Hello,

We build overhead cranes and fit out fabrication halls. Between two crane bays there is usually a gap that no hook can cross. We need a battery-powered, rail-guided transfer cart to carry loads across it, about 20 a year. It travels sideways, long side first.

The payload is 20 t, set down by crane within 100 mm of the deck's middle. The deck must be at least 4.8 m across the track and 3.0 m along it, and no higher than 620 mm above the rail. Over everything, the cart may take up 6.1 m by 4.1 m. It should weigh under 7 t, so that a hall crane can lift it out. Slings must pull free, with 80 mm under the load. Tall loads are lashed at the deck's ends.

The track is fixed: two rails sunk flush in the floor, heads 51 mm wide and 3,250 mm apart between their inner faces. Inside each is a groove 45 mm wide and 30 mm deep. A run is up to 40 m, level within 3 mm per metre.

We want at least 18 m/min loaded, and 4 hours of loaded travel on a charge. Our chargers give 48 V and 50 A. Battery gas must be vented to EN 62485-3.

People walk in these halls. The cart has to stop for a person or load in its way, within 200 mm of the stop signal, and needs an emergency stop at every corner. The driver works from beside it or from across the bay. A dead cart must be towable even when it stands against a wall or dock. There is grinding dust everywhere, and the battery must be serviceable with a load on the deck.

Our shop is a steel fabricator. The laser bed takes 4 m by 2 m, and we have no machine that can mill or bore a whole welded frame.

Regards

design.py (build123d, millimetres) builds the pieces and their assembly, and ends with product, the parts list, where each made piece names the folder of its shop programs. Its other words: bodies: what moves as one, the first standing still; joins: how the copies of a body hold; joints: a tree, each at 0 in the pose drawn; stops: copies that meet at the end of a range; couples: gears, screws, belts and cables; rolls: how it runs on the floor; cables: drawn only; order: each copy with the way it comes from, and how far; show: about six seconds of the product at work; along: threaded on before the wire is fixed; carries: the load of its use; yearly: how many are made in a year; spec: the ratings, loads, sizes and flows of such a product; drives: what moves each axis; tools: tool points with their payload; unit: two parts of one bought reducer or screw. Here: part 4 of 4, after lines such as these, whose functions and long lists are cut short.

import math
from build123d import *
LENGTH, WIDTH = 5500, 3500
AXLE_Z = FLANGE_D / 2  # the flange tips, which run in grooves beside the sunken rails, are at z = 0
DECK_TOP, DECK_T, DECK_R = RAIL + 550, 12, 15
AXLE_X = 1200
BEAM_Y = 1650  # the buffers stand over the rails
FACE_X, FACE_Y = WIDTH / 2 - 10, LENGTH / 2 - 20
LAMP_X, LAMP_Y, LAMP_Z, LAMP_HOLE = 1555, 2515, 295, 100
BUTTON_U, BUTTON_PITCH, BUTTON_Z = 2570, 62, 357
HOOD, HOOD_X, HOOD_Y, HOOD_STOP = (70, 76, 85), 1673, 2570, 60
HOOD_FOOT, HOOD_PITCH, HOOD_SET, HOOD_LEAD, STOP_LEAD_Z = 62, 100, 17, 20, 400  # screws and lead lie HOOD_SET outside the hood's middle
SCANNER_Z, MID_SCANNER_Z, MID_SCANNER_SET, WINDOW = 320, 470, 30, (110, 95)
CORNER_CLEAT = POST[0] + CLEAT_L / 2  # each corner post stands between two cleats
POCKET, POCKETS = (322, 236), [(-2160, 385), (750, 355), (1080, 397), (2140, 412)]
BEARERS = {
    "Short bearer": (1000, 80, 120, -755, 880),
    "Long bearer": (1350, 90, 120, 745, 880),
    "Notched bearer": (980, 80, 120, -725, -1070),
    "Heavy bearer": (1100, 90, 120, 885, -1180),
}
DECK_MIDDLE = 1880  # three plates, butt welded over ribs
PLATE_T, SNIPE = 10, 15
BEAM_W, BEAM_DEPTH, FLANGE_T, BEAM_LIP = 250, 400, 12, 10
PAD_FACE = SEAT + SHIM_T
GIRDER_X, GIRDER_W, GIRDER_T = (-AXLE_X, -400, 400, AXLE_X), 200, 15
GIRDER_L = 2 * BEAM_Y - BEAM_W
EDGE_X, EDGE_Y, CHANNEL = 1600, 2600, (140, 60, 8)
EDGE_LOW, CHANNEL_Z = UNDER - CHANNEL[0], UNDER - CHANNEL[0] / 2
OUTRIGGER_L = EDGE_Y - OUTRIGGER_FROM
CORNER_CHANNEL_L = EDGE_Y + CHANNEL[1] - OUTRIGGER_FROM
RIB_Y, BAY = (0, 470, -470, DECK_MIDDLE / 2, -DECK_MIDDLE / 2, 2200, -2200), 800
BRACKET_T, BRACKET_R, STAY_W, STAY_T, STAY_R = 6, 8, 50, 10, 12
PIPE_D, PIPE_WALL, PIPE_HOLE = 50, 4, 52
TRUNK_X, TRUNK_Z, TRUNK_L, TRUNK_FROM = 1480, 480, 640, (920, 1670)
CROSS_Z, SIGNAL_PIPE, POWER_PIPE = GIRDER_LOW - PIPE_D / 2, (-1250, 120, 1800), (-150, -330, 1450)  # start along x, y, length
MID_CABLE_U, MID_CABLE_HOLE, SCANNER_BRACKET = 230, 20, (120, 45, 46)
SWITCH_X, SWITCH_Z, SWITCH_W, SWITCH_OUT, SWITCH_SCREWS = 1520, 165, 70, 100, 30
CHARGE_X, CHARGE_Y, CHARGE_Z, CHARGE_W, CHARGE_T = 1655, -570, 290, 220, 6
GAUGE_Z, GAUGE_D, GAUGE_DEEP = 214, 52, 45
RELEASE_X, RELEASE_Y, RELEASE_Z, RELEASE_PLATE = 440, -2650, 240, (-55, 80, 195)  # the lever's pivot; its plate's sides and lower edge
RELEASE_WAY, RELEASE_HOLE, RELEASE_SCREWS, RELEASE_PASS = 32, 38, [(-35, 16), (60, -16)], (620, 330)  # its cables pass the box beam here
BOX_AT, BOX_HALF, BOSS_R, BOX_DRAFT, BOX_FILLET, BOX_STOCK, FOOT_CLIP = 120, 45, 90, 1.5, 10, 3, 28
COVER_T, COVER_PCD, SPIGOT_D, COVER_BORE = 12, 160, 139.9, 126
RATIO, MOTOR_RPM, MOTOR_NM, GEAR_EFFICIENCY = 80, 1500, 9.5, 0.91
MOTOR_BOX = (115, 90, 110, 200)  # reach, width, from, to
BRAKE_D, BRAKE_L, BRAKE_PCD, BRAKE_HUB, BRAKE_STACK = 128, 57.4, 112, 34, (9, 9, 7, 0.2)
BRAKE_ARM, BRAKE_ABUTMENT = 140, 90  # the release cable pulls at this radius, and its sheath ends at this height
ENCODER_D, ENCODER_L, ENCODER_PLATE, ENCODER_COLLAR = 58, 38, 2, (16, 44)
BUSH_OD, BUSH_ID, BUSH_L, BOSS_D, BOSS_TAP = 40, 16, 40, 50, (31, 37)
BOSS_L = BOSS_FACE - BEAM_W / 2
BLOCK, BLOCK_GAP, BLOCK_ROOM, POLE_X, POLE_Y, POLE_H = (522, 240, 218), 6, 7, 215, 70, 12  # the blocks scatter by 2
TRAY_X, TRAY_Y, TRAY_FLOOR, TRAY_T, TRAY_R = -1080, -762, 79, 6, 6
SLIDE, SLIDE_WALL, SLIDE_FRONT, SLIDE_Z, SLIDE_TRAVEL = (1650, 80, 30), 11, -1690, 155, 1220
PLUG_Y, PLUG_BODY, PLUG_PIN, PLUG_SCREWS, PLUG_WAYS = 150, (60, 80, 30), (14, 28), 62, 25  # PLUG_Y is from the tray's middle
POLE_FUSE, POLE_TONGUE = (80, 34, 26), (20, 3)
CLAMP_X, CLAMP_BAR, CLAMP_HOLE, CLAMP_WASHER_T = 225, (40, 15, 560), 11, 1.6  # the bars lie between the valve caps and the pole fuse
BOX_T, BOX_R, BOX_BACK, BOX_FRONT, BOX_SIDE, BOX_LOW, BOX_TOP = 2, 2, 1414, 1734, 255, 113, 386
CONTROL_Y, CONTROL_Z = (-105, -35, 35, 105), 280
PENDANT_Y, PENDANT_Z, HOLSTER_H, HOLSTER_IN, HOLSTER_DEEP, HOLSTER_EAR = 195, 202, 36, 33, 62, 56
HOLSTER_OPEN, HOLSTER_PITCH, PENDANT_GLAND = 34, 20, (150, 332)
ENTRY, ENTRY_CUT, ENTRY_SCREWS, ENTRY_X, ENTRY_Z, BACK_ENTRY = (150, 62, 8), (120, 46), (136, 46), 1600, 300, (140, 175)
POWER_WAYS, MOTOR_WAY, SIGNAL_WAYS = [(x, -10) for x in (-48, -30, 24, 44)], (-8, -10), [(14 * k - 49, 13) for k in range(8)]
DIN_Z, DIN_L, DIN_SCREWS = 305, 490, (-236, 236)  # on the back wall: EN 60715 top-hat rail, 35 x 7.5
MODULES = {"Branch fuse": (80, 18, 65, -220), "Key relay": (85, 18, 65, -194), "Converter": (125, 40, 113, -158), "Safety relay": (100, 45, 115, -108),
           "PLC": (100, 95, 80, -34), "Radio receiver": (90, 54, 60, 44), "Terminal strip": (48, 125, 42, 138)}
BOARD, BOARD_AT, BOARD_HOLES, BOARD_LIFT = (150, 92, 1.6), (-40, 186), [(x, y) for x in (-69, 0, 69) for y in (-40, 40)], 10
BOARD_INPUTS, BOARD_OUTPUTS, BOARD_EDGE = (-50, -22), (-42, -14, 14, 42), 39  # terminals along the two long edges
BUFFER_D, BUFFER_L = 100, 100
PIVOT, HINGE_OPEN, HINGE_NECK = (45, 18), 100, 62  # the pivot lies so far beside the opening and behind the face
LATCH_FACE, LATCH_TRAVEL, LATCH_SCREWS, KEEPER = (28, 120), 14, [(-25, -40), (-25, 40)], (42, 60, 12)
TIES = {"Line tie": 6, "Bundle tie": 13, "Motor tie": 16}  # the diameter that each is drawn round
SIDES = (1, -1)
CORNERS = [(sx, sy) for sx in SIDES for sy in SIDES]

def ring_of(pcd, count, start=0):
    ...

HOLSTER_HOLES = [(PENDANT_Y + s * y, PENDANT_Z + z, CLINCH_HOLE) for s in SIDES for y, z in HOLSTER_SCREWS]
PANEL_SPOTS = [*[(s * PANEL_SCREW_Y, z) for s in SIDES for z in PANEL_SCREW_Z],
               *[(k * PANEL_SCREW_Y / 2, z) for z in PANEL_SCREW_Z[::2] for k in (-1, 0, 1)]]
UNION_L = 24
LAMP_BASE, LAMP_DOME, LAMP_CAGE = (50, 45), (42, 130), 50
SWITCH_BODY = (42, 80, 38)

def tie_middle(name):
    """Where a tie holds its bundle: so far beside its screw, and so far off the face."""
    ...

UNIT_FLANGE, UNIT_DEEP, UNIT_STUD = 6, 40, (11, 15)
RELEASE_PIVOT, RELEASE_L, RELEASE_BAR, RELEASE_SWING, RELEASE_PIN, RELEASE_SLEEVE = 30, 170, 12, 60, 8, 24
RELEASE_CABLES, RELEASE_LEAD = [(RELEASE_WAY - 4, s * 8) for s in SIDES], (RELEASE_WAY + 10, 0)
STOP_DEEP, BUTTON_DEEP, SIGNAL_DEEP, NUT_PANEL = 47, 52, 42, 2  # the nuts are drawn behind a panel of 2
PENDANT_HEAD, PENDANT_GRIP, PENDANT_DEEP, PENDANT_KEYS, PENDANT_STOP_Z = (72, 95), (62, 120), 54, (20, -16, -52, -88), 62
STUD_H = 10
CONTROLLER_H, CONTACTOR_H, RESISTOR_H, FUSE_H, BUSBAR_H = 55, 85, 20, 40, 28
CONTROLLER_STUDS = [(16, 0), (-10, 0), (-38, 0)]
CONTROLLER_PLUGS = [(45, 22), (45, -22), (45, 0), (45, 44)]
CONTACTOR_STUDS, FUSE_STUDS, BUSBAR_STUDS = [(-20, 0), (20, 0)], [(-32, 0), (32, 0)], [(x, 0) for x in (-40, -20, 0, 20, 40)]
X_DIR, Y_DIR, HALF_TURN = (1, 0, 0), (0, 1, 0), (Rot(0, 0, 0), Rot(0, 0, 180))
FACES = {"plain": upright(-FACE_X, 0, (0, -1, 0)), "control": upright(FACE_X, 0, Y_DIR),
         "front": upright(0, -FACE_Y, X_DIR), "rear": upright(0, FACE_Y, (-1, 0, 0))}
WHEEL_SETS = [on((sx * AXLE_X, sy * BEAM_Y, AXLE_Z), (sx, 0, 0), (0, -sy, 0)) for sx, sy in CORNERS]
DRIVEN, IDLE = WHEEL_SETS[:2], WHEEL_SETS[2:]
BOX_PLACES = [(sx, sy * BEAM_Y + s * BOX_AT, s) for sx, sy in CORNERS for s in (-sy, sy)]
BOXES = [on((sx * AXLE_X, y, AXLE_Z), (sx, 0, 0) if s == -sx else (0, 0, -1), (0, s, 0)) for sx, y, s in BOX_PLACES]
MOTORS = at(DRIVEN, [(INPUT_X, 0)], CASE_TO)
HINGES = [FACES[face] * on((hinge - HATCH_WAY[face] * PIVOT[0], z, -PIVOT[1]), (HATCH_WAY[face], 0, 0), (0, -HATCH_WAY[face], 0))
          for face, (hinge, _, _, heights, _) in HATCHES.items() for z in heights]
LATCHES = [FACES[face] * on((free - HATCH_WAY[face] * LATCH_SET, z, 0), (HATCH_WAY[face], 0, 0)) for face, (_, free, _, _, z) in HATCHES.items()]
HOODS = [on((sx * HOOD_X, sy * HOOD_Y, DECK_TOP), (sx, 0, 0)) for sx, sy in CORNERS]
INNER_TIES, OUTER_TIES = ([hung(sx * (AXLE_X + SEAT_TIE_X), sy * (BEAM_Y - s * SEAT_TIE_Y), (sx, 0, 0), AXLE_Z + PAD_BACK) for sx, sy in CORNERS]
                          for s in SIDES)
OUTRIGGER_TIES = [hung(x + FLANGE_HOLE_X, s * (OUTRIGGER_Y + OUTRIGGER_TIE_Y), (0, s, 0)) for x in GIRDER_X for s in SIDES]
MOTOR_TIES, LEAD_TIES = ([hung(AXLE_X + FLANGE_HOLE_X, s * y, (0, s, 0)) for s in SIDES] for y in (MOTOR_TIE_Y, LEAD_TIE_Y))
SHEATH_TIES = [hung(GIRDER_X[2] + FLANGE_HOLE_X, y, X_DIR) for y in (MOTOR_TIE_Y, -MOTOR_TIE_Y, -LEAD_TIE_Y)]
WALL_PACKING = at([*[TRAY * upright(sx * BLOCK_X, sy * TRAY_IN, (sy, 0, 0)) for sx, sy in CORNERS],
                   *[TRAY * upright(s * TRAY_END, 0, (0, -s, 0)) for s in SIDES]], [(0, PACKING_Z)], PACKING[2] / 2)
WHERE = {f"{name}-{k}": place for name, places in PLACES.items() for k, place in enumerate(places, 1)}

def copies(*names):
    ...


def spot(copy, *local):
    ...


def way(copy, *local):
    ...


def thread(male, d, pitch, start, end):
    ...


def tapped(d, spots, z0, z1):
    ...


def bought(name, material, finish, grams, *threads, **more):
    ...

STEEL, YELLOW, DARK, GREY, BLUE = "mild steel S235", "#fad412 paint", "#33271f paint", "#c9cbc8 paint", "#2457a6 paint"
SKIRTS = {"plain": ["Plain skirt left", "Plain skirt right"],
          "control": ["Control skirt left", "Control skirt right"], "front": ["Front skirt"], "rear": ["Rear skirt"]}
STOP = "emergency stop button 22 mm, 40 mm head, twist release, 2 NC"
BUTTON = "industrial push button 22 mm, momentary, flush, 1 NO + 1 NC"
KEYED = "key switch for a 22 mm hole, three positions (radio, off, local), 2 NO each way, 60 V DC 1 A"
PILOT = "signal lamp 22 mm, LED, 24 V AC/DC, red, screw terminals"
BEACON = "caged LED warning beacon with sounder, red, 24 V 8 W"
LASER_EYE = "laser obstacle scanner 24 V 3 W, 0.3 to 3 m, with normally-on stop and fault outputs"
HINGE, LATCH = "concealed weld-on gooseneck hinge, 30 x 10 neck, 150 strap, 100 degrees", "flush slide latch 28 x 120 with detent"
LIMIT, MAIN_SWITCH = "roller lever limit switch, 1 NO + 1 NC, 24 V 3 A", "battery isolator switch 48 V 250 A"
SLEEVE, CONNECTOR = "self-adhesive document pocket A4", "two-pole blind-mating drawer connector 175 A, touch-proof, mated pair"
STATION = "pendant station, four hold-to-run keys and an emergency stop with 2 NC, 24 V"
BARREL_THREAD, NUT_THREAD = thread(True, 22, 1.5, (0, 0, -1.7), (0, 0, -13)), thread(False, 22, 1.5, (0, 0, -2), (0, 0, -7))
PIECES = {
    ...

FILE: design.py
    "Contactor": bought("DC contactor 48 V 200 A, coil 24 V 10 W, with mirror contact", "pa6", "black plastic", 650),
    "Precharge resistor": bought("wirewound resistor 150 ohm 25 W in an aluminium case with feet", "aluminium", "aluminium", 90),
    "Key relay": bought("relay 1 NO 60 V DC 16 A, coil 48 V DC 2 W with suppressor, for DIN rail", "pa6", "grey plastic", 130),
    "Main fuse": bought("bolt-in fuse 125 A 80 V DC in a covered holder", "pa6", "black plastic", 220),
    "Charge fuse": bought("bolt-in fuse 50 A 80 V DC in a covered holder", "pa6", "black plastic", 190),
    "Branch fuse": bought("cartridge fuse 10 A 80 V DC in a holder for 25 mm2, for DIN rail", "pa6", "white plastic", 60),
    "Busbar": bought("covered busbar 250 A with five studs", "copper in pa6", "black plastic", 260),
    "DIN rail": bought("top-hat rail EN 60715 35 x 7.5 x 490", "galvanised steel DX51D", "zinc steel", 165),
    "Converter": bought("DC-DC converter 48 V to 24 V 10 A 240 W, fused, for DIN rail", "aluminium", "aluminium", 760),
    "Safety relay": bought("configurable two-channel safety relay 24 V 6 A, 16 inputs, 4 safe outputs, for DIN rail", "pa6", "yellow plastic", 330),
    "PLC": bought("compact PLC 24 V, 24 inputs, 16 outputs, for DIN rail", "pc", "dark grey plastic", 420),
    "Radio receiver": bought("industrial radio remote receiver 24 V 433 MHz, for DIN rail", "pc", "grey plastic", 240),
    "Terminal strip": bought("strip of 24 two-level terminal blocks 2.5 mm2, for DIN rail", "pa6", "grey plastic", 330),
    "Pendant": bought(STATION, "ABS", "#f0641e plastic", 480),
    "Pendant stop": bought(STATION, "pa6", "red plastic", 20),
    "Key switch body": bought(KEYED, "zinc", "chrome", 12, BARREL_THREAD),
    "Key switch lock": bought(KEYED, "zinc", "black plastic", 24),
    "Key switch nut": bought(KEYED, "pa6", "grey plastic", 2.5, NUT_THREAD),
    "Key switch contacts": bought(KEYED, "pa6", "grey plastic", 30),
    "Signal lamp": bought(PILOT, "pc", "red plastic", 17, thread(True, 22, 1.5, (0, 0, 0), (0, 0, -27.3))),
    "Signal lamp nut": bought(PILOT, "pa6", "black plastic", 2, NUT_THREAD),
    "Hinge base": bought(HINGE, STEEL, YELLOW, 240),
    "Hinge arm": bought(HINGE, STEEL, YELLOW, 550),
    "Latch case": bought(LATCH, "zinc", "chrome", 190),
    "Latch bolt": bought(LATCH, "zinc", "zinc steel", 25),
    "Buffer": bought("polyurethane buffer 100 x 100 on a steel plate with M16 stud", "polyurethane on steel",
                     "#e8321e plastic", 850, thread(True, 16, 2, (0, 0, 0), (0, 0, -24))),
    "Scanner": bought(LASER_EYE, "pc", "white plastic", 380),
    "Scanner window": bought(LASER_EYE, "pc", "black plastic", 15),
    "Stop body": bought(STOP, "pa6", "black plastic", 14, thread(True, 22, 1.5, (0, 0, -13), (0, 0, -0.5))),
    "Stop head": bought(STOP, "pa6", "red plastic", 14),
    "Stop nut": bought(STOP, "pa6", "grey plastic", 4, NUT_THREAD),
    "Stop contacts": bought(STOP, "pa6", "grey plastic", 28),
    "Button barrel": bought(BUTTON, "pa66", "chrome", 12, BARREL_THREAD),
    **{f"{colour} button": bought(BUTTON, "pc", f"{colour.lower()} plastic", 2.5) for colour in ("White", "Green", "Red")},
    "Button nut": bought(BUTTON, "pa66", "grey plastic", 3, NUT_THREAD),
    "Button contacts": bought(BUTTON, "pa66", "grey plastic", 30),
    "Lamp base": bought(BEACON, "ABS", "black plastic", 420),
    "Lamp dome": bought(BEACON, "pc", "red plastic", 130),
    "Lamp cage": bought(BEACON, "steel", "zinc steel", 110),
    "Limit switch": bought(LIMIT, "zinc", "#2f6f8f paint", 290, *tapped(5, [(s * SWITCH_SCREWS / 2, 0) for s in SIDES], 0, 12)),
    "Switch lever": bought(LIMIT, "steel", "zinc steel", 60),
    "Pocket frame": bought(SLEEVE, "PVC", "#3c3550 plastic", 45),
    "Pocket sheet": bought(SLEEVE, "PVC", "white plastic", 40),
}


# ================================================================ Joins
def pairs(first, second, how, dx=WIDTH, dy=LENGTH):
    """Each copy of first with the copies of second whose origins lie within dx and dy of its own."""
    apart = ((a, b, WHERE[a].position - WHERE[b].position) for a in copies(first) for b in copies(second))
    return [[a, b, how] for a, b, gap in apart if abs(gap.X) <= dx + 1 and abs(gap.Y) <= dy + 1]


def welds(first, second, dx=WIDTH, dy=LENGTH):
    return pairs(first, second, "weld", dx, dy)


def under_deck(*names):
    """Each copy is welded to the deck plate above its origin."""
    def plate_over(y):
        return "Deck middle-1" if abs(y) < DECK_MIDDLE / 2 else f"Deck end-{1 + (y < 0)}"
    return [[copy, plate_over(WHERE[copy].position.Y), "weld"] for copy in copies(*names)]


HATCH_COPIES = dict(zip(FACES, copies("Battery hatch", "Charge hatch", "End hatch")))
HINGE_SKIRT = {"plain": "Plain skirt right-1", "control": "Control skirt left-1", "front": "Front skirt-1", "rear": "Rear skirt-1"}
KEEPER_SKIRT = {**HINGE_SKIRT, "plain": "Plain skirt left-1"}
AXLES, CONDUITS = copies("Drive axle", "Idle axle"), copies("Signal conduit", "Power conduit")
HALF_BEAM, HALF_BAY, HALF_GIRDER, HALF_OUTRIGGER = BEAM_W / 2, BAY / 2, GIRDER_L / 2, OUTRIGGER_L / 2
CLINCHED = len(HOLSTER_HOLES) * ["Front panel-1"] + len(PANEL_SPOTS) * ["Box frame-1"] + 8 * ["Box body-1"]

JOINS = [
    *welds("Deck end", "Deck middle"), *welds("Girder web", "Deck end"),
    *under_deck("Beam web", "Girder web", "Outrigger web", "Deck rib", "Edge rib", "Side channel",
                "Corner channel", "End channel", "Lug plate", "Skirt cleat", "Eye plate", "Scanner bracket"),
    # posts and lashing eyes are also welded to the deck
    *welds("Corner post", "Skirt cleat", CORNER_CLEAT, CORNER_CLEAT), *welds("Lashing eye", "Eye plate", 0, PLATE_T),
    *[[rib, "Deck middle-1", "weld"] for rib in copies("Deck rib", "Edge rib") if round(abs(WHERE[rib].position.Y)) == DECK_MIDDLE / 2],
    *(join for name in ("Beam top", "Beam bottom", "Diaphragm", "Wheel diaphragm", "Seat plate", "Buffer plate", "Rail sweep")
      for join in welds(name, "Beam web", dy=HALF_BEAM)),
    *(join for name in ("Diaphragm", "Wheel diaphragm", "Buffer plate") for join in welds(name, "Beam top", dy=0)),
    *welds("Wheel diaphragm", "Seat plate", 0, 0), *welds("Seat pad", "Seat plate", PAD_FACE, BOX_AT),
    *welds("Torque boss", "Beam web", dy=BOSS_L + PLATE_T), *welds("Switch bracket", "Beam web", dy=PLATE_T),
    *(join for name in ("Girder web", "Girder flange", "Side channel") for join in welds(name, "Beam web", dy=HALF_GIRDER + PLATE_T)),
    *(join for name in ("Outrigger web", "Outrigger flange") for join in welds(name, "Beam web", dy=HALF_OUTRIGGER + PLATE_T)),
    *welds("Corner channel", "Beam web", dy=CORNER_CHANNEL_L / 2 + PLATE_T),
    *welds("Girder flange", "Girder web", 0, 0), *welds("Outrigger flange", "Outrigger web", 0, 0),
    *welds("Deck rib", "Girder web", HALF_BAY, HALF_GIRDER), *welds("Deck rib", "Outrigger web", HALF_BAY, HALF_OUTRIGGER),
    *welds("Edge rib", "Girder web", 0, HALF_GIRDER), *welds("Edge rib", "Outrigger web", 0, HALF_OUTRIGGER),
    *welds("Edge rib", "Side channel", HALF_BAY, HALF_GIRDER), *welds("Edge rib", "Corner channel", HALF_BAY, HALF_OUTRIGGER),
    *welds("End channel", "Outrigger web", dy=HALF_OUTRIGGER), *welds("End channel", "Corner channel", dy=HALF_OUTRIGGER),
    *welds("Lug plate", "Side channel", HALF_BEAM), *welds("Lug plate", "Beam web", dy=PLATE_T),
    *welds("Lifting lug", "Lug plate", PLATE_T, HALF_BEAM),
    *welds("Skirt stay", "Outrigger flange", GIRDER_W / 2, BAY),
    *welds("Skirt strut", "Side channel", HALF_BAY, HALF_GIRDER), *welds("Skirt strut", "End channel", dy=HALF_BAY),
    *[[f"Trunk conduit-{k + 1}", rib, "weld"] for k, (y, (sx, sy)) in enumerate((y, corner) for y in TRUNK_FROM for corner in CORNERS)
      for rib in copies("Edge rib") if sx * WHERE[rib].position.X > 0 and y < sy * WHERE[rib].position.Y < y + TRUNK_L],
    *welds("Box hanger", "Girder web", HALF_BEAM + PLATE_T), *welds("Box hanger", "Side channel", HALF_BAY),
    *welds("Lamp plate", "Corner channel", HALF_BAY, HALF_BAY), *welds("Charge bracket", "Side channel", HALF_BAY),
    *welds("Slide hanger", "Side channel", HALF_BAY), *welds("Grease block", "End channel", dy=CHANNEL[1]),
    *welds("Release plate", "End channel", dy=CHANNEL[1]),
    *[[hanger, flange, "weld"] for hanger in copies("Slide hanger") for flange in copies("Girder flange")[:2]],
    *[[saddle, CONDUITS[k // 3], "clamp"] for k, saddle in enumerate(copies("Saddle"))],
    *[[bush, conduit, "press"] for bush, conduit in zip(copies("Conduit bush"), 2 * [*copies("Trunk conduit"), *CONDUITS])],
    *pairs("Rib grommet", "Edge rib", "snap", HALF_BAY, 0), *pairs("Rib grommet", "Beam web", "snap", dy=0),
    *pairs("Channel grommet", "Side channel", "snap", PLATE_T),

    # spacers and inner rings are warmed and shrunk on
    *[[ring, axle, "press"] for name in ("Wheel", "Spacer") for ring, axle in zip(copies(name), AXLES)],
    *[[ring, AXLES[k // 2], "press"] for k, ring in enumerate(copies("Bearing inner"))],
    *[[clip, AXLES[k // 2], "snap"] for k, clip in enumerate(copies("Circlip"))],
    *pairs("Box seal", "Bearing box", "press", 0, BOX_HALF), *pairs("Cover seal", "Through cover", "press", 0, COVER_T),
    *pairs("Torque bush", "Torque arm", "press", dy=BUSH_L),
    *pairs("Battery", "Battery tray", "rests"), *welds("Clamp post", "Battery tray"), *pairs("Clamp pad", "Clamp bar", "glue", 0),
    *[[strip, "Battery tray-1", "glue" if k < len(WALL_PACKING) else "rests"] for k, strip in enumerate(copies("Battery packing"))],

    *[[nut, sheet, "press"] for nut, sheet in zip(copies("Clinch nut"), CLINCHED)],
    *[[f"Box {part}-1", "Box body-1", "weld"] for part in ("back", "frame", "lid")], *welds("Box lid", "Box back"), *welds("Box lid", "Box frame"),
    ["Panel gasket-1", "Box frame-1", "glue"], *[[module, "DIN rail-1", "snap"] for module in copies(*MODULES)], *pairs("Pendant", "Holster", "rests"),
    *[[f"{left}-1", f"{right}-1", "weld"] for left, right in (SKIRTS["plain"], SKIRTS["control"])],
    *[[f"Hinge {part}-{2 * k + n}", owner[face], "weld"] for k, face in enumerate(FACES)
      for n in (1, 2) for part, owner in (("base", HINGE_SKIRT), ("arm", HATCH_COPIES))],
    *[[keeper, KEEPER_SKIRT[face], "weld"] for keeper, face in zip(copies("Keeper"), FACES)],
    *[[frame, "Control skirt left-1" if u < 0 else "Control skirt right-1", "glue"] for frame, (u, _) in zip(copies("Pocket frame"), POCKETS)],
    *[[bearer_copy, deck, "rests"] for bearer_copy, deck, _ in under_deck(*BEARERS)],
]


# ================================================================ Motion
def quarter(k, *names):
    """The copies that belong to wheel set k."""
    sx, sy = CORNERS[k]
    return [copy for copy in copies(*names) if sx * WHERE[copy].position.X > 0 and sy * WHERE[copy].position.Y > 0]


WHEELS = ["left drive wheel", "right drive wheel", "left idle wheel", "right idle wheel"]
ROTORS = ["left rotor", "right rotor"]
# Buttons, keys, switch levers, the isolator's knob and the brakes' armatures move inside their bought units, and have no joints
BODIES = {
    "frame": ["Deck middle-1"],
    **{wheel: quarter(k, "Wheel", "Drive axle", "Idle axle", "Wheel key", "Spacer", "Bearing inner", "Circlip", "Reducer key",
                      "Reducer output", "End washer", "Lock washer", "Axle bolt") for k, wheel in enumerate(WHEELS)},
    **{rotor: quarter(k, "Motor rotor", "Reducer input", "Brake disc", "Encoder hub", "Set screw") for k, rotor in enumerate(ROTORS)},
    **{f"{face} hatch": [HATCH_COPIES[face], f"Latch case-{k + 1}",
                         *[f"{name}-{2 * k + n}" for name in ("Hinge arm", "Latch screw") for n in (1, 2)]] for k, face in enumerate(FACES)},
    **{f"{face} latch": [f"Latch bolt-{k + 1}"] for k, face in enumerate(FACES)},
    "battery drawer": copies("Battery tray", "Battery", "Pole fuse", "Pole bolt", "Battery plug", "Plug screw", "Slide runner", "Tray bolt",
                             "Clamp post", "Battery packing", "Clamp bar", "Clamp pad", "Clamp washer", "Clamp bolt"),
    "brake release": copies("Release lever"),
}
JOINTS = [
    *[{"name": name, "type": "hinge", "on": "frame", "moves": name, "at": list(place.position), "axis": Y_DIR}
      for name, place in zip([*WHEELS, *ROTORS], [*WHEEL_SETS, *MOTORS])],
    *[{"name": f"{face} hatch", "type": "hinge", "on": "frame", "moves": f"{face} hatch",
       "at": list(HINGES[2 * k].position), "axis": way(f"Hinge base-{2 * k + 1}", 0, 0, 1),
       "range": [0, HINGE_OPEN], "after": {f"{face} latch": LATCH_TRAVEL}, "holds_by": "hand"} for k, face in enumerate(FACES)],
    *[{"name": f"{face} latch", "type": "slide", "on": f"{face} hatch", "moves": f"{face} latch",
       "at": list(LATCHES[k].position), "axis": way(f"Latch case-{k + 1}", -1, 0, 0),
       "range": [0, LATCH_TRAVEL], "holds_by": [f"Latch case-{k + 1}", f"Latch bolt-{k + 1}"]} for k, face in enumerate(FACES)],
    {"name": "battery drawer", "type": "slide", "on": "frame", "moves": "battery drawer", "at": [SLIDE_FRONT, TRAY_Y, SLIDE_Z], "axis": [-1, 0, 0],
     "range": [0, SLIDE_TRAVEL], "after": {"plain latch": LATCH_TRAVEL, "plain hatch": HINGE_OPEN}, "holds_by": ["Slide rail-1", "Slide runner-1"]},
    {"name": "brake release", "type": "hinge", "on": "frame", "moves": "brake release",
     "at": list(spot("Release base-1", 0, 0, RELEASE_PIVOT)), "axis": way("Release base-1", 0, -1, 0), "range": [0, RELEASE_SWING],
     "after": {"front latch": LATCH_TRAVEL, "front hatch": HINGE_OPEN}, "holds_by": ["Release base-1", "Release lever-1"]},
]
STOP_PAIRS = [
    *(stop for k, face in enumerate(FACES) for stop in (
        {"joint": f"{face} hatch", "at": 0, "between": [HATCH_COPIES[face], f"Keeper-{k + 1}"]},
        {"joint": f"{face} hatch", "at": HINGE_OPEN, "between": [f"Hinge arm-{2 * k + 1}", f"Hinge base-{2 * k + 1}"]},
        *[{"joint": f"{face} latch", "at": end, "between": [f"Latch bolt-{k + 1}", f"Latch case-{k + 1}"]} for end in (0, LATCH_TRAVEL)])),
    *[{"joint": "battery drawer", "at": end, "between": ["Slide runner-1", "Slide rail-1"]} for end in (0, SLIDE_TRAVEL)],
    *[{"joint": "brake release", "at": end, "between": ["Release lever-1", "Release base-1"]} for end in (0, RELEASE_SWING)],
]
WHEEL_NM = round(MOTOR_NM * RATIO * GEAR_EFFICIENCY, -1)


# ================================================================ Order of assembly
def put(names, travel, local=(0, 0, 1)):
    """Steps that bring copies in along one of their own axes; those that come the same way share a step."""
    steps = {}
    for copy in names:
        steps.setdefault(tuple(way(copy, *local)), []).append(copy)
    return [{"put": together, "from": list(direction), "travel": travel} for direction, together in steps.items()]


def lift(*names, travel=500):
    """Steps that bring copies in from the underside; the frame lies on its back."""
    return [{"put": copies(name), "from": [0, 0, -1], "travel": travel} for name in names]


def group(name, steps, direction, travel):
    return [{"group": name, "steps": steps}, {"put": [f"@{name}"], "from": list(direction), "travel": travel}]


BACK = (0, 0, -1)


def wheel_set_steps(k):
    def mine(*names):
        return quarter(k, *names)

    def boxed(n):
        box = f"Bearing box-{2 * k + n}"
        steps = [{"put": [box]}, *put([f"Box seal-{2 * k + n}"], 90), *put([f"Grease union-{2 * k + n}"], 20)]
        return [*group(f"box {2 * k + n}", steps, way(box, 0, 0, 1), 350),
                {"put": [f"Bearing outer-{2 * k + n}", f"Bearing inner-{2 * k + n}"], "from": way(box, 0, 0, 1), "travel": 300},
                {"put": [f"Circlip-{2 * k + n}"], "from": way(box, 0, 0, 1), "travel": 260}]

    inward = way(AXLES[k], 0, 0, 1)
    steps = [{"put": [AXLES[k]]}, *put(mine("Wheel key"), 20), *put(mine("Wheel"), 220, BACK),
             *put(mine("Spacer"), 100, BACK), *boxed(1), *boxed(2), *put(mine("Floating cover"), 40)]
    if k >= len(DRIVEN):
        return [*steps, *put(mine("Locating cover"), 40), *put(mine("Cover bolt", "Relief valve"), 30)]
    return [
        *steps, *group(f"cover {k + 1}", [{"put": mine("Through cover")}, *put(mine("Cover seal"), 45)], inward, 250),
        *put(mine("Cover bolt", "Relief valve"), 30), *put(mine("Reducer key"), 20),
        *group(f"reducer {k + 1}", [
            {"put": mine("Reducer case", "Reducer output", "Reducer input")},
            *group(f"arm {k + 1}", [{"put": mine("Torque arm")}, *put(mine("Torque bush"), 45)], way(AXLES[k], *BACK), 60),
            *put(mine("Arm washer"), 10), *put(mine("Arm bolt"), 40)], inward, 220),
        *put(mine("End washer"), 20), *put(mine("Lock washer"), 10), *put(mine("Axle bolt"), 50),
        *put(mine("Motor stator", "Motor rotor"), 70), *put(mine("Motor screw"), 35),
        *put(mine("Brake body", "Brake armature", "Brake disc"), 110),
        *put(mine("Encoder body", "Encoder hub"), 50), *put(mine("Brake screw"), 75), *put(mine("Set screw"), 8),
    ]


def button_steps(k):
    cap = [name for name in copies("White button", "Green button", "Red button") if WHERE[name].position == WHERE[f"Button barrel-{k}"].position]
    return [*put([f"Button barrel-{k}", *cap], 30), *put([f"Button nut-{k}"], 25, BACK), *put([f"Button contacts-{k}"], 15, BACK)]


def skirt_steps(k, face):
    first, *second = copies(*SKIRTS[face])
    two = (2 * k + 1, 2 * k + 2)
    steps = [
        {"put": [first]}, *put(second, 20), *put([f"Keeper-{k + 1}"], 20, BACK),
        *(step for n in two for step in put([f"Hinge base-{n}", f"Hinge arm-{n}"], 70, (0, -1, 0))),
        {"put": [HATCH_COPIES[face]], "from": way(first, 0, 0, 1), "travel": 20},
        *put([f"Latch case-{k + 1}", f"Latch bolt-{k + 1}"], 30, BACK), *put([f"Latch screw-{n}" for n in two], 20),
    ]
    if second:
        steps += [step for n in (1, 3, 5) for step in button_steps(n + k)]
    return group(f"{face} skirt", steps, way(first, 0, 0, 1), 120)


def hood_steps(n):
    """On the bench, the stop's nut and contacts go in through the hood's open foot."""
    return [{"put": [f"Stop hood-{n}"]}, *put([f"Stop body-{n}", f"Stop head-{n}"], 30),
            *[{"put": [piece], "path": [way(piece, 0, 0, -12), [0, 0, -100]]} for piece in (f"Stop nut-{n}", f"Stop contacts-{n}")]]


def clinched(sheet):
    return put([nut for nut, owner in zip(copies("Clinch nut"), CLINCHED) if owner == f"{sheet}-1"], 5)


def control_box_steps():
    """The box is welded and coated; its gear then goes in through the doorway."""
    gear = [{"put": ["Mounting plate-1"]}, *put(copies("Motor controller", "Main fuse", "Charge fuse", "Busbar", "Precharge resistor"), 30),
            *put(copies("Contactor"), 100), *put(copies("Gear screw"), 15)]
    return [{"put": ["Box body-1"]}, *clinched("Box body"), *put(copies("Box back"), 20, BACK),
            *group("doorway", [{"put": ["Box frame-1"]}, *clinched("Box frame")], X_DIR, 20), *put(copies("Box lid"), 40),
            *put(copies("Entry plate"), 15), *put(copies("Entry screw"), 15), *put(copies("DIN rail", "Standoff"), 330),
            *put(copies("Rail screw"), 330), *put(copies("Relay board"), 330), *put(copies("Board screw"), 330),
            *[{"put": [module], "path": [[130, 0, 0], [0, 0, -35], [200, 0, 0]]} for module in copies(*MODULES)],
            {"group": "power gear", "steps": gear}, {"put": ["@power gear"], "path": [[0, 0, 25], [200, 0, 0]]}, *put(copies("Floor screw"), 12)]


def panel_steps():
    """The panel closes the box once it is wired: it goes square on its gasket, and is screwed on all four sides."""
    own = len(HOLSTER_HOLES)
    panel = [{"put": ["Front panel-1"]}, *clinched("Front panel"), *put(copies("Holster"), 10), *put(copies("Panel screw")[:own], 12),
             *put(copies("Pendant gland", "Signal lamp", "Antenna"), 50), *put(copies("Gland nut", "Signal lamp nut"), 50, BACK),
             *put(copies("Antenna nut"), 15), *put(copies("Key switch body", "Key switch lock"), 30), *put(copies("Key switch nut"), 25, BACK),
             *put(copies("Key switch contacts"), 15, BACK), *button_steps(7), *button_steps(8)]
    return [*put(copies("Panel gasket"), 20), *group("panel", panel, X_DIR, 70), *put(copies("Panel screw")[own:], 12)]


def drawer_steps():
    strips = copies("Battery packing")
    clamps = [group(f"clamp {n}", [{"put": [f"Clamp bar-{n}"]}, *put([f"Clamp pad-{n}"], 15, BACK)], (0, 0, 1), 50) for n in (1, 2)]
    return [{"put": ["Battery tray-1"]}, *put(copies("Clamp post"), 60),
            *(step for n in (1, 2) for step in put([f"Slide rail-{n}", f"Slide runner-{n}"], 20, BACK)),
            *put(copies("Tray bolt"), 25), *put(copies("Battery plug"), 20), *put(copies("Plug screw"), 45), *put(strips[:len(WALL_PACKING)], 20),
            *(step for block in copies("Battery") for step in put([block], 250)), *put(strips[len(WALL_PACKING):], 250, Y_DIR),
            *clamps[0], *clamps[1], *put(copies("Clamp washer"), 5), *put(copies("Clamp bolt"), 35),
            *put(copies("Pole fuse"), 10), *put(copies("Pole bolt"), 15)]


# The frame is welded on its back, its seat pads on a jig. The wheel sets are lined up on their shims and the pads are spotted through
# the bearing boxes, drilled and tapped. It is then painted, before anything is screwed to it.
# The arm bolts stay finger tight until the torque bolt is in, so that each rubber bush sits unstrained.
ORDER = [
    {"put": ["Deck middle-1"]},
    *lift("Deck end", "Beam top", "Beam web", "Diaphragm", "Wheel diaphragm", "Buffer plate", "Girder web",
          "Outrigger web", "Deck rib", "Edge rib", "Girder flange", "Outrigger flange", "Beam bottom", "Seat plate"),
    *put(copies("Seat pad"), 20, BACK), *put(copies("Torque boss"), 20),
    *put(copies("Trunk conduit")[:4], 1900), *put(copies("Trunk conduit")[4:], 1100),
    *lift("Side channel", "Corner channel", "End channel", "Lug plate", "Rail sweep"),
    *put(copies("Lifting lug"), 100, X_DIR), *put(copies("Box hanger"), 550, X_DIR),
    *[{"put": half, "from": list(BACK), "travel": 500} for half in (copies("Skirt cleat")[:8], copies("Skirt cleat")[8:])],
    *lift("Corner post", "Eye plate", "Lashing eye", "Skirt stay", "Skirt strut", "Slide hanger", "Grease block", "Lamp plate",
          "Scanner bracket", "Switch bracket", "Charge bracket", "Release plate", "Signal conduit", "Power conduit", "Saddle"),
    *put(copies("Saddle screw"), 20), *put(copies("Conduit bush", "Rib grommet", "Channel grommet"), 18),
    *put(copies("Grease nipple") + copies("Grease union")[len(BOXES):], 20), *put(copies("Seat shim"), 20, BACK),
    *(step for k, wheel in enumerate(WHEELS) for step in group(f"{wheel} set", wheel_set_steps(k), BACK, 450)),
    *put(copies("Seat screw"), 63), {"put": copies("Torque washer")[len(DRIVEN):], "from": list(BACK), "travel": 150},
    *put(copies("Torque washer")[:len(DRIVEN)], 10), *put(copies("Torque bolt"), 75),
    *put(copies(*TIES), 20), *put(copies("Tie washer"), 15), *put(copies("Tie screw"), 20),
    *group("control box", control_box_steps(), BACK, 400), *put(copies("Box washer"), 5), *put(copies("Box screw"), 20), *panel_steps(),
    *put(copies("Lamp base", "Lamp dome", "Lamp cage"), 250), *put(copies("Limit switch", "Switch lever"), 20),
    *put(copies("Isolator", "Isolator knob", "Charging socket", "Battery gauge", "Release base", "Release lever"), 100),
    *put(copies("Gauge nut"), 50, BACK),
    *group("battery", drawer_steps(), BACK, 350), *put(copies("Slide screw"), 25),
    *put(copies("Battery socket"), 40, X_DIR), *put(copies("Socket screw"), 65),
    *put(copies("Switch washer"), 5), *put(copies("Switch screw", "Fitting screw"), 20),
    *(step for k, face in enumerate(FACES) for step in skirt_steps(k, face)), *put(copies("Skirt screw"), 20),
    *put(copies("Buffer"), 30), *put(copies("Scanner", "Scanner window"), 50), *put(copies("Scanner screw", "Bracket screw"), 50),
    *put(copies("Pocket frame", "Pocket sheet"), 10),
    *(step for n in range(1, len(HOODS) + 1) for step in group(f"stop hood {n}", hood_steps(n), (0, 0, 1), 60)),
    *put(copies("Hood screw"), 20),
    {"put": copies("Pendant", "Pendant stop"), "path": [[0, 0, PENDANT_GRIP[1] + 5], [100, 0, 0]]}, *put(copies(*BEARERS), 50),
]


# ================================================================ Cables but for the pendant's
# 48 V rail, not bonded to the frame: four 12 V 210 Ah blocks in series; 30 A in loaded travel, 70 A at full power, 140 A at peak, in 25 mm2:
#   plus, 150 A pole fuse, drawer connector, isolator, 125 A fuse, contactor, then 16 mm2 to each motor controller (50 A, 100 A peak);
#   minus, drawer connector, busbar. The charging socket (50 A, 16 mm2) lies behind the isolator and a 50 A fuse of its own;
#   its pilot contact inhibits travel.
# Keyed 48 V: 16 mm2 from the main fuse to a 10 A fuse, then the key relay (16 A; 3.5 A flow), which feeds the converter and the precharge resistor.
#   The key switch carries only that relay's coil (0.04 A), in series with the gauge's cut-off contact; its second contacts tell the PLC and the
#   safety relay whether the radio or the pendant and buttons drive, never both. With the key off only the gauge draws: 5 mA, 4 Ah a month.
# Battery gauge: fed from the 10 A fuse. With 30% left its warning contact has the PLC flash the panel's lamp and pulse the beacons' sounders;
#   with 20% left it drops the key relay, until the pack is charged. Charging doesn't need the key.
# Precharge: 150 ohm from the key relay to the contactor's load stud (0.39 A and 22 W at the most) fills the controllers' 4.4 mF to 90% in 1.7 s.
#   Nothing else lives on it: their bleeders take 10 mA, so the links reach 97%.
# 24 V rail: the converter, 10 A; the loads take 5.5 A. Through the terminal strip it feeds the PLC, safety relay, radio, scanners and each
#   controller's logic (0.25 A, with its Hall sensors and encoder); by a lead of its own, the safety relay's output contacts (6 A; 3.6 A flow).
# Motors: each from its controller, 4 x 6 mm2 with the Hall leads. Encoders: each to its controller's plug.
#   PLC to both controllers: speed and direction out, fault and count back; a fault of either stops both.
#   Each logic cable also brings back that controller's link-charged contact; the two lie in series at an input of the safety relay.
# Safety relay, emergency stops, which latch: the four corner stops, the pendant's and, while the key selects it, the radio's, in two normally
#   closed channels. The white button of either corner group resets them, from beside the track, and so does the radio's start key.
# Safety relay, routine stops, which don't latch: for each direction, that side's three scanners in series and its limit switch's NC contact.
#   They stop only travel toward that side (the direction is read from the controllers). Once the travel key is let go, the cart can be
#   driven the other way, or on when the field is clear; it never starts by itself.
# Safety relay, interlocks: the brake release's contact and the charging pilot; it closes only with both links charged, and not on a welded
#   contactor (mirror contact).
# Safety relay, outputs: safe torque off at both controllers, the relay board's supply, and its state to the PLC.
#   So a stop takes the torque away, drops the contactor and sets both brakes, whatever the PLC does.
# Relay board: its coils are driven by four PLC outputs; K1 and K2 feed the two brakes (1.25 A each), K3 both beacons (0.7 A),
#   K4 the contactor's coil (0.4 A). A 33 V suppressor across each load lets its current die at once.
# Green (start) and red (halt) buttons of both corner groups and the panel, the pendant's keys, the scanners' slow-down outputs and the
#   gauge's warning: terminal strip, PLC inputs. The panel's lamp hangs on a PLC output.
# Radio receiver: antenna on the panel, and commands to the PLC. No fan: the gear's 90 W warm the closed box by 20 K.
# Two Bowden cables run from the release lever to the brakes, and a grease line from each nipple to its bearing box.
POWER_D, BRANCH_D, MOTOR_D, SIGNAL_D, WIRE_D, SHEATH_D, GREASE_D = 11, 9, 16, 6, 4, 6, 6
BEND, LANE_R, SIGNAL_Z, POWER_Z = 3.4, 14, ENTRY_Z + SIGNAL_WAYS[0][1], ENTRY_Z + MOTOR_WAY[1]
LANES, ROOF_Z, STRIP_X, SHEATH_R = ring_of(2 * LANE_R, 8), BOX_TOP - 10, BOX_BACK + 80, 80
TIE_LANES = ring_of(TIES["Bundle tie"] - SIGNAL_D, 3, 30)  # across and up: two lines side by side, and a third below them
TIE_RUN, GREASE_RISE, GREASE_CORNER, SHEATH_LOW = 80, 40, (1320, 2290), 280


def cable(d, corners, finish="black rubber", body="frame", radius=None):
    """A cable along straight runs, with each corner rounded."""
    corners = [Vector(*corner) for corner in corners]
    ways = [(b - a).normalized() for a, b in zip(corners, corners[1:])]
    through = [(corners[0], ways[0])]
    for corner, coming, going in zip(corners[1:], ways, ways[1:]):
        turn = math.radians(coming.get_angle(going))
        reach = max((radius or BEND * d) * math.tan(turn / 2), 2)
        through += [(corner - coming * reach, coming), (corner + going * reach, going)] * (turn > 0.001)
    through.append((corners[-1], ways[-1]))
    return {"d": d, "finish": finish, "through": [[body, [round(v, 1) for v in point], [round(v, 3) for v in heading]]
        for point, heading in through]}


def above(point, z):
    return (*tuple(point)[:2], z)


def before(point, x):
    return (x, *tuple(point)[1:])


def hop(d, start, end, z, finish="black rubber"):
    """From one terminal on the box's floor up to z, across, and down on another."""
    return cable(d, [start, above(start, z), above(end, z), end], finish)


def bridge(start, end, x, finish="blue rubber"):
    """From one terminal on the back wall out to x, across, and back to another."""
    return cable(WIRE_D, [start, before(start, x), before(end, x), end], finish)


def climb(d, start, z, x, end, finish="blue rubber"):
    """From a terminal on the floor up to z, across to x, and back to one on the wall."""
    return cable(d, [start, above(start, z), before(end, x), end], finish)


def stud(copy, place, high):
    return spot(copy, *place, high + STUD_H)


def terminal(name, down, along):
    return spot(f"{name}-1", down, along, MODULES[name][2])


def board_terminal(x, y):
    return spot("Relay board-1", x, y, BOARD[2] + 14)


def pole(block, side):
    return spot(f"Battery-{block}", POLE_X, side * POLE_Y, BLOCK[2] + POLE_H + POWER_D / 2)


def unit_stud(copy, side):
    return spot(copy, side * UNIT_STUD[0], 0, -UNIT_DEEP - UNIT_STUD[1])


def connector_way(end, side):
    return spot("Battery plug-1", end * PLUG_BODY[0], side * PLUG_WAYS / 2, PLUG_BODY[2] / 2)


def tied(name, place):
    """The middle of the bundle in a tie."""
    beside, off = tie_middle(name)
    return (place * Pos(beside, 0, off)).position


def run_through(point, heading):
    return [point + Vector(heading) * reach for reach in (-TIE_RUN, TIE_RUN)]

def pack_cables():
    """They ride with the drawer."""
    plus, minus = spot("Pole fuse-1", POLE_TONGUE[0] + POLE_FUSE[0], 0, POLE_FUSE[2] / 2), pole(3, 1)
    to_plus, to_minus = connector_way(-1, 1), connector_way(-1, -1)

    def over_bar(y):
        return [spot("Clamp bar-1", s * CLAMP_BAR[0] * 0.8, 0, CLAMP_BAR[1] + POWER_D) + (0, y - TRAY_Y, 0) for s in (-1, 1)]

    runs = [*[([pole(a, 1), pole(b, -1)], "black rubber") for a, b in ((1, 2), (2, 4), (4, 3))],
            ([plus, plus + (10, 0, 0), *over_bar(plus.Y), to_plus - (100, 0, 0), to_plus], "red rubber"),
            ([minus, (minus.X + 56, to_minus.Y, to_minus.Z), *over_bar(to_minus.Y), to_minus - (100, 0, 0), to_minus], "black rubber")]
    return [cable(POWER_D, corners, finish, "battery drawer") for corners, finish in runs]


def power_cables():
    red, (pipe_start, y, length) = "red rubber", POWER_PIPE
    pipe_end = pipe_start + length
    fuse_in, fuse_out = (stud("Main fuse-1", place, FUSE_H) for place in FUSE_STUDS)
    charge_in, charge_out = (stud("Charge fuse-1", place, FUSE_H) for place in FUSE_STUDS)
    load, line = (stud("Contactor-1", place, CONTACTOR_H) for place in CONTACTOR_STUDS)
    bus = [stud("Busbar-1", place, BUSBAR_H) for place in BUSBAR_STUDS]
    left, right = ([stud(copy, place, CONTROLLER_H) for place in CONTROLLER_STUDS] for copy in copies("Motor controller"))
    ways = [ENTRY_X + x for x, _ in POWER_WAYS]
    battery_side, load_side = unit_stud("Isolator-1", -1), unit_stud("Isolator-1", 1)
    branch, lying = terminal("Branch fuse", 22, 0), (0, 0, BRANCH_D / 2)
    to_link, from_relay = (stud("Precharge resistor-1", place, RESISTOR_H) for place in CONTACTOR_STUDS)

    def from_socket(side):
        start, lane, z = connector_way(1, side), y - 8 * side, CROSS_Z + 8 * side
        turn = pipe_start - 100 - 20 * side
        return [start, before(start, turn), (turn, lane, z), (pipe_end + 45, lane, z)]

    def from_charger(side, x, turn, end):
        start, z = unit_stud("Charging socket-1", side), 246 - 6 * side
        return [start, before(start, 1556 + 8 * side), (1556 + 8 * side, -572, z), (ways[2], -500, z), (x, -420, z),
                (x, -350, POWER_Z), (x, turn, POWER_Z), above(end, POWER_Z), end]

    return [
        cable(POWER_D, [*from_socket(1), (pipe_end + 110, battery_side.Y, CROSS_Z), (1480, battery_side.Y, CROSS_Z),
                        (1560, battery_side.Y, CHARGE_Z), battery_side], red),
        cable(POWER_D, [*from_socket(-1), (ways[0], y + 8, POWER_Z), (ways[0], -215, POWER_Z), (ways[0], -150, 230), above(bus[0], 230), bus[0]]),
        cable(POWER_D, [load_side, before(load_side, 1558), (1558, -440, POWER_Z), (ways[1], -380, POWER_Z),
                        (ways[1], -70, POWER_Z), above(fuse_in, POWER_Z), fuse_in], red),
        cable(BRANCH_D, from_charger(1, ways[3], -120, charge_out), red), cable(BRANCH_D, from_charger(-1, ways[2], -150, bus[1])),
        cable(BRANCH_D, [charge_in + lying, fuse_in + lying], red),
        hop(POWER_D, fuse_out, line, 258, red), hop(BRANCH_D, load, left[0], 252, red), hop(BRANCH_D, load, right[0], 270, red),
        hop(BRANCH_D, bus[2], left[1], 236), hop(BRANCH_D, bus[3], right[1], 222),
        cable(BRANCH_D, [fuse_out, above(fuse_out, 205), (1620, -28, 205), (1540, -28, 205), before(branch, 1540), branch], red),
        bridge(terminal("Branch fuse", -22, -4), terminal("Key relay", -22, 4), 1505, red),
        bridge(terminal("Key relay", 22, 4), terminal("Converter", -40, -8), 1545, red),
        climb(WIRE_D, from_relay, 228, 1545, terminal("Key relay", 22, -4), red), hop(WIRE_D, to_link, load, 240, red),
        bridge(terminal("Branch fuse", -22, 4), terminal("Terminal strip", 16, -58), 1570, red),  # for the gauge and the key
        climb(WIRE_D, bus[4], 240, 1545, terminal("Converter", 40, -8), "black rubber"),
        climb(WIRE_D, bus[4], 200, 1545, terminal("Terminal strip", 16, -50), "black rubber"),
    ]


def signal_x(slot):
    return ENTRY_X + SIGNAL_WAYS[slot][0]


def into_box(side, slot, end):
    """Through a side's entry plate to a terminal on the back wall; from the far side, leads to the strip pass under the lid."""
    x, turn = signal_x(slot), side * (BOX_SIDE - 26)
    roof = [(x, turn + 40, ROOF_Z), (x, end.Y - 50, ROOF_Z)] * (side < 0 and end.Z > DIN_Z)
    return [(x, side * (BOX_SIDE + 45), SIGNAL_Z), (x, turn, SIGNAL_Z), *roof, before(end, x if end.Z < DIN_Z else STRIP_X), end]


def drive_cables(k):
    side, stator, controller = CORNERS[k][1], f"Motor stator-{k + 1}", f"Motor controller-{k + 1}"
    gland, x = spot(stator, MOTOR_BOX[0] - 20, 0, MOTOR_BOX[3] + 22), ENTRY_X - side * MOTOR_WAY[0]
    phases, plug = stud(controller, CONTROLLER_STUDS[2], CONTROLLER_H), stud(controller, CONTROLLER_PLUGS[k], CONTROLLER_H)
    encoder = spot(f"Encoder body-{k + 1}", 0, 0, ENCODER_L / 2) + (0, 0, ENCODER_D / 2)
    brake = spot(f"Brake body-{k + 1}", 0, 0, BRAKE_L - 12) + (0, 0, BRAKE_D / 2)
    motor_run = run_through(tied("Motor tie", MOTOR_TIES[k]), X_DIR)
    brake_run, encoder_run = (run_through(tied("Bundle tie", LEAD_TIES[k]) + (across, side * across, up), X_DIR) for across, up in TIE_LANES[:2])
    return [
        cable(MOTOR_D, [gland, (gland.X, side * 990, AXLE_Z), *motor_run, (1440, side * 520, 250), (x, side * 420, 250),
                        (x, side * 320, POWER_Z), (x, side * 240, POWER_Z), above(phases, POWER_Z), phases], "orange rubber"),
        cable(SIGNAL_D, [encoder, above(encoder, SIGNAL_Z), *encoder_run, (signal_x(2), side * 670, SIGNAL_Z),
                         (signal_x(2), side * 229, SIGNAL_Z), above(plug, SIGNAL_Z), plug], "green rubber"),
        cable(SIGNAL_D, [brake, above(brake, SIGNAL_Z), *brake_run, (signal_x(3), side * 690, SIGNAL_Z),
                         *into_box(side, 3, board_terminal(BOARD_OUTPUTS[k], BOARD_EDGE))]),
    ]


def release_cables(k):
    """One brake's Bowden cable, and its bare wire at the brake; the far one crosses the cart along a girder, and both pass the box beam."""
    lever, under, sheath = (spot(f"Brake body-{k + 1}", -BRAKE_ARM, 0, z) for z in (sum(BRAKE_STACK) + 14, BRAKE_ABUTMENT - 6, BRAKE_ABUTMENT))
    end = spot("Release base-1", *RELEASE_CABLES[k], -RELEASE_SLEEVE)
    x, z = RELEASE_PASS[0], RELEASE_PASS[1] + end.Z - RELEASE_Z
    first, second = (run_through(tied("Line tie", place), (0, -1, 0)) for place in SHEATH_TIES[:2])
    below_conduits = [(first[0].X, y + s * PIPE_D / 2, SHEATH_LOW) for s, (_, y, _) in zip(SIDES, (SIGNAL_PIPE, POWER_PIPE))]
    shared = tied("Bundle tie", SHEATH_TIES[2]) + (0, 0, SIDES[k] * SHEATH_D / 2)
    inboard = ([(sheath.X, 860, AXLE_Z), *first, *below_conduits, *second, shared + (0, TIE_RUN, 0)],
               [(sheath.X, -800, AXLE_Z), (shared.X, -800, shared.Z)])[k]
    corners = [sheath, *inboard, shared - (0, TIE_RUN, 0), (x, -1400, z), (x, -1900, z), (end.X, -2480, end.Z), end]
    return [cable(SHEATH_D, corners, radius=SHEATH_R), cable(2, [lever, under], "steel")]


def grease_lines():
    """From each bearing box up to the ties under its seat, and through those under the outriggers to the block behind the nearer end hatch."""
    lines = []
    for k, (sx, y, _) in enumerate(BOX_PLACES):
        sy, inner = math.copysign(1, y), abs(y) < BEAM_Y
        port = 2 * (sx < 0) + (inner == (sx < 0))  # counted from the control side
        union = f"Grease union-{len(BOXES) + 1 + (port if sy > 0 else 7 - port)}"
        start, bend = (spot(f"Grease union-{k + 1}", 0, 0, UNION_L + reach) for reach in (0, 25))
        end, (across, up) = spot(union, 0, 0, UNION_L), TIE_LANES[not inner]
        seat = tied("Bundle tie", OUTER_TIES[k // 2]) + (sx * across, -sy * GREASE_RISE, up)
        past_wheel = [tied("Line tie", INNER_TIES[k // 2]) + (0, -s * sy * GREASE_RISE, 0) for s in SIDES] * inner + [seat]
        cross = tied("Bundle tie", OUTRIGGER_TIES[sy < 0]) + (0, sy * across, up)
        corner = [(seat.X, sy * (GREASE_CORNER[1] + across), seat.Z), before(cross, sx * (GREASE_CORNER[0] + across))]
        lines.append(cable(GREASE_D, [start, bend, above(past_wheel[0], bend.Z + abs(seat.X - bend.X)), *past_wheel, *corner,
                                      before(cross, end.X), (end.X, sy * 2540, end.Z), end], "white plastic"))
    return lines


def trunk(sx, sy, lane, y):
    """A point in one lane of the conduit that runs from a corner toward the middle."""
    return (sx * (TRUNK_X + LANES[lane][0]), sy * y, TRUNK_Z + LANES[lane][1])


def corner_runs(sx, sy):
    """From each fitting of one corner into the trunk: its lane, its corners, and whether it is a beacon."""
    with_buttons, lead = sx == sy, sx * (HOOD_X + HOOD_SET)
    stop = [(lead, sy * HOOD_Y, z) for z in (DECK_TOP + HOOD_STOP - 19, STOP_LEAD_Z)]  # from under its contacts, down through the deck
    runs = [(0, [(sx * FACE_X, sy * BEAM_Y, SCANNER_Z), (sx * 1620, sy * BEAM_Y, SCANNER_Z),
                 (sx * 1620, sy * 1610, TRUNK_Z), trunk(sx, sy, 0, 1610)], False)]
    if with_buttons:
        first, switch = BUTTON_U - BUTTON_PITCH, BEAM_Y + HALF_BEAM + SWITCH_OUT + BRACKET_T + SWITCH_BODY[2] / 2
        return [
            *runs,
            (2, [*stop, above(trunk(sx, sy, 2, HOOD_Y), STOP_LEAD_Z), trunk(sx, sy, 2, HOOD_Y)], False),
            (6, [(sx * (FACE_X - BUTTON_DEEP), sy * (first - 7.5), BUTTON_Z),
                 above(trunk(sx, sy, 6, first - 7.5), BUTTON_Z), trunk(sx, sy, 6, first - 7.5)], False),
            (4, [(sx * SWITCH_X, sy * switch, SWITCH_Z + SWITCH_BODY[1] / 2), (sx * SWITCH_X, sy * switch, 260),
                 above(trunk(sx, sy, 4, switch), 260), above(trunk(sx, sy, 4, 1610), 260), trunk(sx, sy, 4, 1610)], False),
        ]
    lamp_z = EDGE_LOW - PLATE_T - 27
    contact, tie = spot("Release base-1", *RELEASE_LEAD, -RELEASE_SLEEVE), tied("Bundle tie", OUTRIGGER_TIES[-1]) + (0, *TIE_LANES[2])
    release = [contact, contact + (0, 60, 0), tie - (TIE_RUN, 0, 0), tie + (20, 0, 0), above(trunk(sx, sy, 4, 2370), SIGNAL_Z), trunk(sx, sy, 4, 2370)]
    return [
        *runs,
        (2, [*stop, (lead, sy * 2640, STOP_LEAD_Z), (sx * 1420, sy * 2640, STOP_LEAD_Z),
             (sx * 1420, sy * 2540, STOP_LEAD_Z), (sx * 1420, sy * 2540, TRUNK_Z + LANE_R), trunk(sx, sy, 2, 2400)], False),
        (6, [(sx * LAMP_X, sy * (LAMP_Y - LAMP_BASE[0] - 1), lamp_z), (sx * LAMP_X, sy * 2355, lamp_z),
             above(trunk(sx, sy, 6, 2355), lamp_z), trunk(sx, sy, 6, 2355)], True),
        *[(4, release, False)] * (sx > 0),
    ]


def signal_cables():
    upper, lower = (iter([terminal("Terminal strip", down, 8 * k - 56) for k in range(15)]) for down in (-8, 8))
    beacons = board_terminal(BOARD_OUTPUTS[2], BOARD_EDGE)

    def mid_run(sx):
        return [(sx * (FACE_X - MID_SCANNER_SET), 0, MID_SCANNER_Z), (sx * 1672, 0, MID_SCANNER_Z),
                (sx * 1672, sx * MID_CABLE_U, CHANNEL_Z), (sx * 1545, sx * MID_CABLE_U, CHANNEL_Z)]

    runs = []
    for sy, strip in zip(SIDES, (lower, upper)):
        for (lane, corners, beacon), slot in zip(corner_runs(1, sy), (5, 4, 1, 0)):
            drop = 350 + 10 * slot
            runs.append([*corners, trunk(1, sy, lane, drop), (signal_x(slot), sy * drop, SIGNAL_Z),
                         *into_box(sy, slot, beacons if beacon else next(strip))[1:]])
    runs.append([*mid_run(1), (1545, 400, CHANNEL_Z), (signal_x(7), 400, SIGNAL_Z), *into_box(1, 7, next(lower))[1:]])
    pilot, gauge = spot("Charging socket-1", 0, 14, -UNIT_DEEP), spot("Battery gauge-1", 0, 0, -GAUGE_DEEP)
    runs.append([pilot, before(pilot, 1586), (1586, -590, 345), (signal_x(7), -430, 345), (signal_x(7), -370, SIGNAL_Z), *into_box(-1, 7, next(upper))])
    runs.append([gauge, before(gauge, 1580), (1580, -510, gauge.Z), (signal_x(6), -410, gauge.Z), (signal_x(6), -370, SIGNAL_Z),
                 *into_box(-1, 6, next(upper))])

    # the plain side's cables cross in the signal conduit, and come in at the back of the box
    start, y, length = SIGNAL_PIPE
    crossing = [([*corners, trunk(-1, sy, lane, sy * (y + LANES[k][0]))], beacon)
                for k, (sy, (lane, corners, beacon)) in zip((0, 1, 7, 3, 4, 5, 2), ((sy, run) for sy in SIDES for run in corner_runs(-1, sy)))]
    crossing.append(([*mid_run(-1), (-1545, -MID_CABLE_U, 385), (-1545, y + LANES[6][0], 385)], False))
    for slot, (lane, (corners, beacon)) in enumerate(sorted(zip((0, 1, 7, 3, 4, 5, 2, 6), crossing), key=lambda item: (LANES[item[0]][0], item[0]))):
        (dy, dz), end = LANES[lane], beacons if beacon else next(lower)
        entry = Vector(STRIP_X, BACK_ENTRY[0] + SIGNAL_WAYS[slot][0], BACK_ENTRY[1] + SIGNAL_WAYS[slot][1])
        runs.append([*corners, (corners[-1][0], y + dy, CROSS_Z + dz), (start + length + 40, y + dy, CROSS_Z + dz),
                     (AXLE_X, entry.Y, CROSS_Z), before(entry, BOX_BACK - 70), entry, before(end, STRIP_X), end])

    # the panel's leads hang in a loop, so that the panel can be laid down in front of the box
    def loop(y, end):
        return [(1660, y, CONTROL_Z), (1575, y, 320), (1575, y, 364), (1680, y, 364), before(end, 1680), end]

    for y, deep in zip(CONTROL_Y, (BUTTON_DEEP, SIGNAL_DEEP, BUTTON_DEEP, BUTTON_DEEP)):
        runs.append([(BOX_FRONT + BOX_T - deep, y + 5, CONTROL_Z), *loop(y + 5, next(upper))])
    sleeve, (y, z), end = spot("Pendant-1", 0, 0, PENDANT_HEAD[1] + 25), PENDANT_GLAND, next(upper)
    # the pendant's spiral cord stretches to 5 m, so that its user walks beside the cart; its coils aren't drawn
    cord = [(sleeve.X, PENDANT_Y + dy, height) for dy, height in ((0, 362), (70, 362), (70, 130), (112, 130), (112, 378))]
    runs.append([sleeve, *cord, (1790, y, 378), (1790, y, z), (1700, y, z), *loop(y, end)[1:]])
    jumpers = [[spot(a, 7.5, 0, -BUTTON_DEEP), spot(a, 7.5, 0, -BUTTON_DEEP - 20),
                spot(b, -7.5, 0, -BUTTON_DEEP - 20), spot(b, -7.5, 0, -BUTTON_DEEP)]
               for a, b in zip(copies("Button contacts")[:4], copies("Button contacts")[2:])]
    return [*[cable(SIGNAL_D, run, "grey rubber") for run in runs], *[cable(WIRE_D, run, "grey rubber") for run in jumpers]]


def box_wires():
    coil, mirror = (spot("Contactor-1", x, 18, CONTACTOR_H) for x in (0, -30))
    commands = [stud(f"Motor controller-{k + 1}", CONTROLLER_PLUGS[1 - k], CONTROLLER_H) for k in range(2)]
    torque_off = [stud(copy, CONTROLLER_PLUGS[2], CONTROLLER_H) for copy in copies("Motor controller")]
    logic = [stud(copy, CONTROLLER_PLUGS[3], CONTROLLER_H) for copy in copies("Motor controller")]
    on_the_wall = [
        (terminal("Terminal strip", 16, -42), terminal("Key relay", 0, 0), 1576),  # its coil, through the key and the gauge's cut-off
        (terminal("Converter", -40, 8), terminal("Terminal strip", 0, -60), 1546),
        (terminal("Converter", 40, 8), terminal("Safety relay", 15, -15), 1546),  # the relay board's supply, to the output contacts
        (terminal("Terminal strip", 0, -52), terminal("Safety relay", -30, -15), 1552),  # its own supply
        (terminal("Terminal strip", 0, -20), terminal("Safety relay", -15, -15), 1582),  # reset, from the two white buttons
        (terminal("Terminal strip", 0, -12), terminal("Safety relay", -15, 0), 1588),  # both links charged
        (terminal("Terminal strip", 0, -36), terminal("Safety relay", -30, 0), 1558),  # stop chain, brake release and charging pilot
        (terminal("Terminal strip", 0, -28), terminal("Safety relay", -30, 15), 1564),  # scanners and limit switches
        (terminal("Radio receiver", -10, 0), terminal("Safety relay", -15, 15), 1546),  # the radio's stop and reset
        (terminal("Safety relay", 0, 15), terminal("PLC", 0, -30), 1546),
        (terminal("Terminal strip", 0, -44), terminal("PLC", -30, 30), 1512),
        (terminal("Radio receiver", 10, 0), terminal("PLC", 10, 15), 1512),
        (terminal("Safety relay", 30, -15), board_terminal(BOARD_INPUTS[0], -BOARD_EDGE), 1546),
        (terminal("PLC", 30, -30), board_terminal(BOARD_INPUTS[1], -BOARD_EDGE), 1512),
    ]
    from_the_floor = [
        (commands[0], terminal("PLC", 30, 30)), (commands[1], terminal("PLC", 30, 0)),
        (torque_off[0], terminal("Safety relay", 30, 15)), (torque_off[1], terminal("Safety relay", 30, 0)),
        (logic[0], terminal("Terminal strip", 16, 50)), (logic[1], terminal("Terminal strip", 16, -34)),
        (mirror, terminal("Safety relay", 15, 15)), (coil, board_terminal(BOARD_OUTPUTS[3], BOARD_EDGE)),
    ]
    antenna, radio = spot("Antenna-1", 0, 0, -10), terminal("Radio receiver", -25, -15)
    return [*[bridge(*wire) for wire in on_the_wall], *[climb(WIRE_D, start, 245, 1550, end) for start, end in from_the_floor],
            cable(WIRE_D, [antenna, before(antenna, 1560), (1560, 200, 360), (1690, 80, 360), before(radio, 1640), radio])]


CABLES = [*pack_cables(), *power_cables(), *drive_cables(0), *drive_cables(1), *signal_cables(), *box_wires(),
          *release_cables(0), *release_cables(1), *grease_lines()]

PAYLOAD_KG, GRAVITY = 20000, 9.81
product = {
    "name": "Broadside rail transfer cart, 20 t",
    "yearly": 20,
    "pieces": PIECES,
    "bodies": BODIES,
    "joins": JOINS,
    "joints": JOINTS,
    "stops": STOP_PAIRS,
    "couples": [{"follows": rotor, "drive": WHEELS[k], "ratio": -RATIO,
                 "between": [f"Reducer input-{k + 1}", f"Reducer output-{k + 1}"], "unit": True} for k, rotor in enumerate(ROTORS)],
    "drives": [{"joint": WHEELS[k], "by": [f"Motor stator-{k + 1}", f"Motor rotor-{k + 1}"], "rated": WHEEL_NM,
                "peak": 2 * WHEEL_NM, "speed": 6 * MOTOR_RPM / RATIO, "brake": True} for k in range(len(DRIVEN))],
    "rolls": {"along": X_DIR, "wheels": [list(pair) for pair in zip(WHEELS, copies("Wheel"))]},
    "tools": [{"on": "Deck middle-1", "at": [0, 0, DECK_TOP], "payload_kg": PAYLOAD_KG}],
    # The crane sets the load on the bearers; the rails are level within 0.3%.
    "carries": [{"on": copies(*BEARERS), "newtons": PAYLOAD_KG * GRAVITY}],
    "cables": CABLES,
    "order": ORDER,
    "show": [
        {"light": True, "seconds": 0.5}, {"move": {"roll": 900}, "seconds": 2.7}, {"move": {"roll": 0}, "seconds": 2.7},
        {"move": {"plain latch": LATCH_TRAVEL, "front latch": LATCH_TRAVEL}, "seconds": 0.3},
        {"move": {"plain hatch": HINGE_OPEN, "front hatch": HINGE_OPEN}, "seconds": 1},
        {"move": {"battery drawer": SLIDE_TRAVEL}, "seconds": 1.5},
    ],
    # "watts" is the motors' rating; loaded travel draws 1.5 kW, which 80% of the battery gives for over 5 hours.
    "spec": {"size": [WIDTH + 2 * (BUFFER_L - 10), LENGTH, None], "grams": 6_000_000, "volts": 48, "watts": 3000, "run_hours": 4},
}
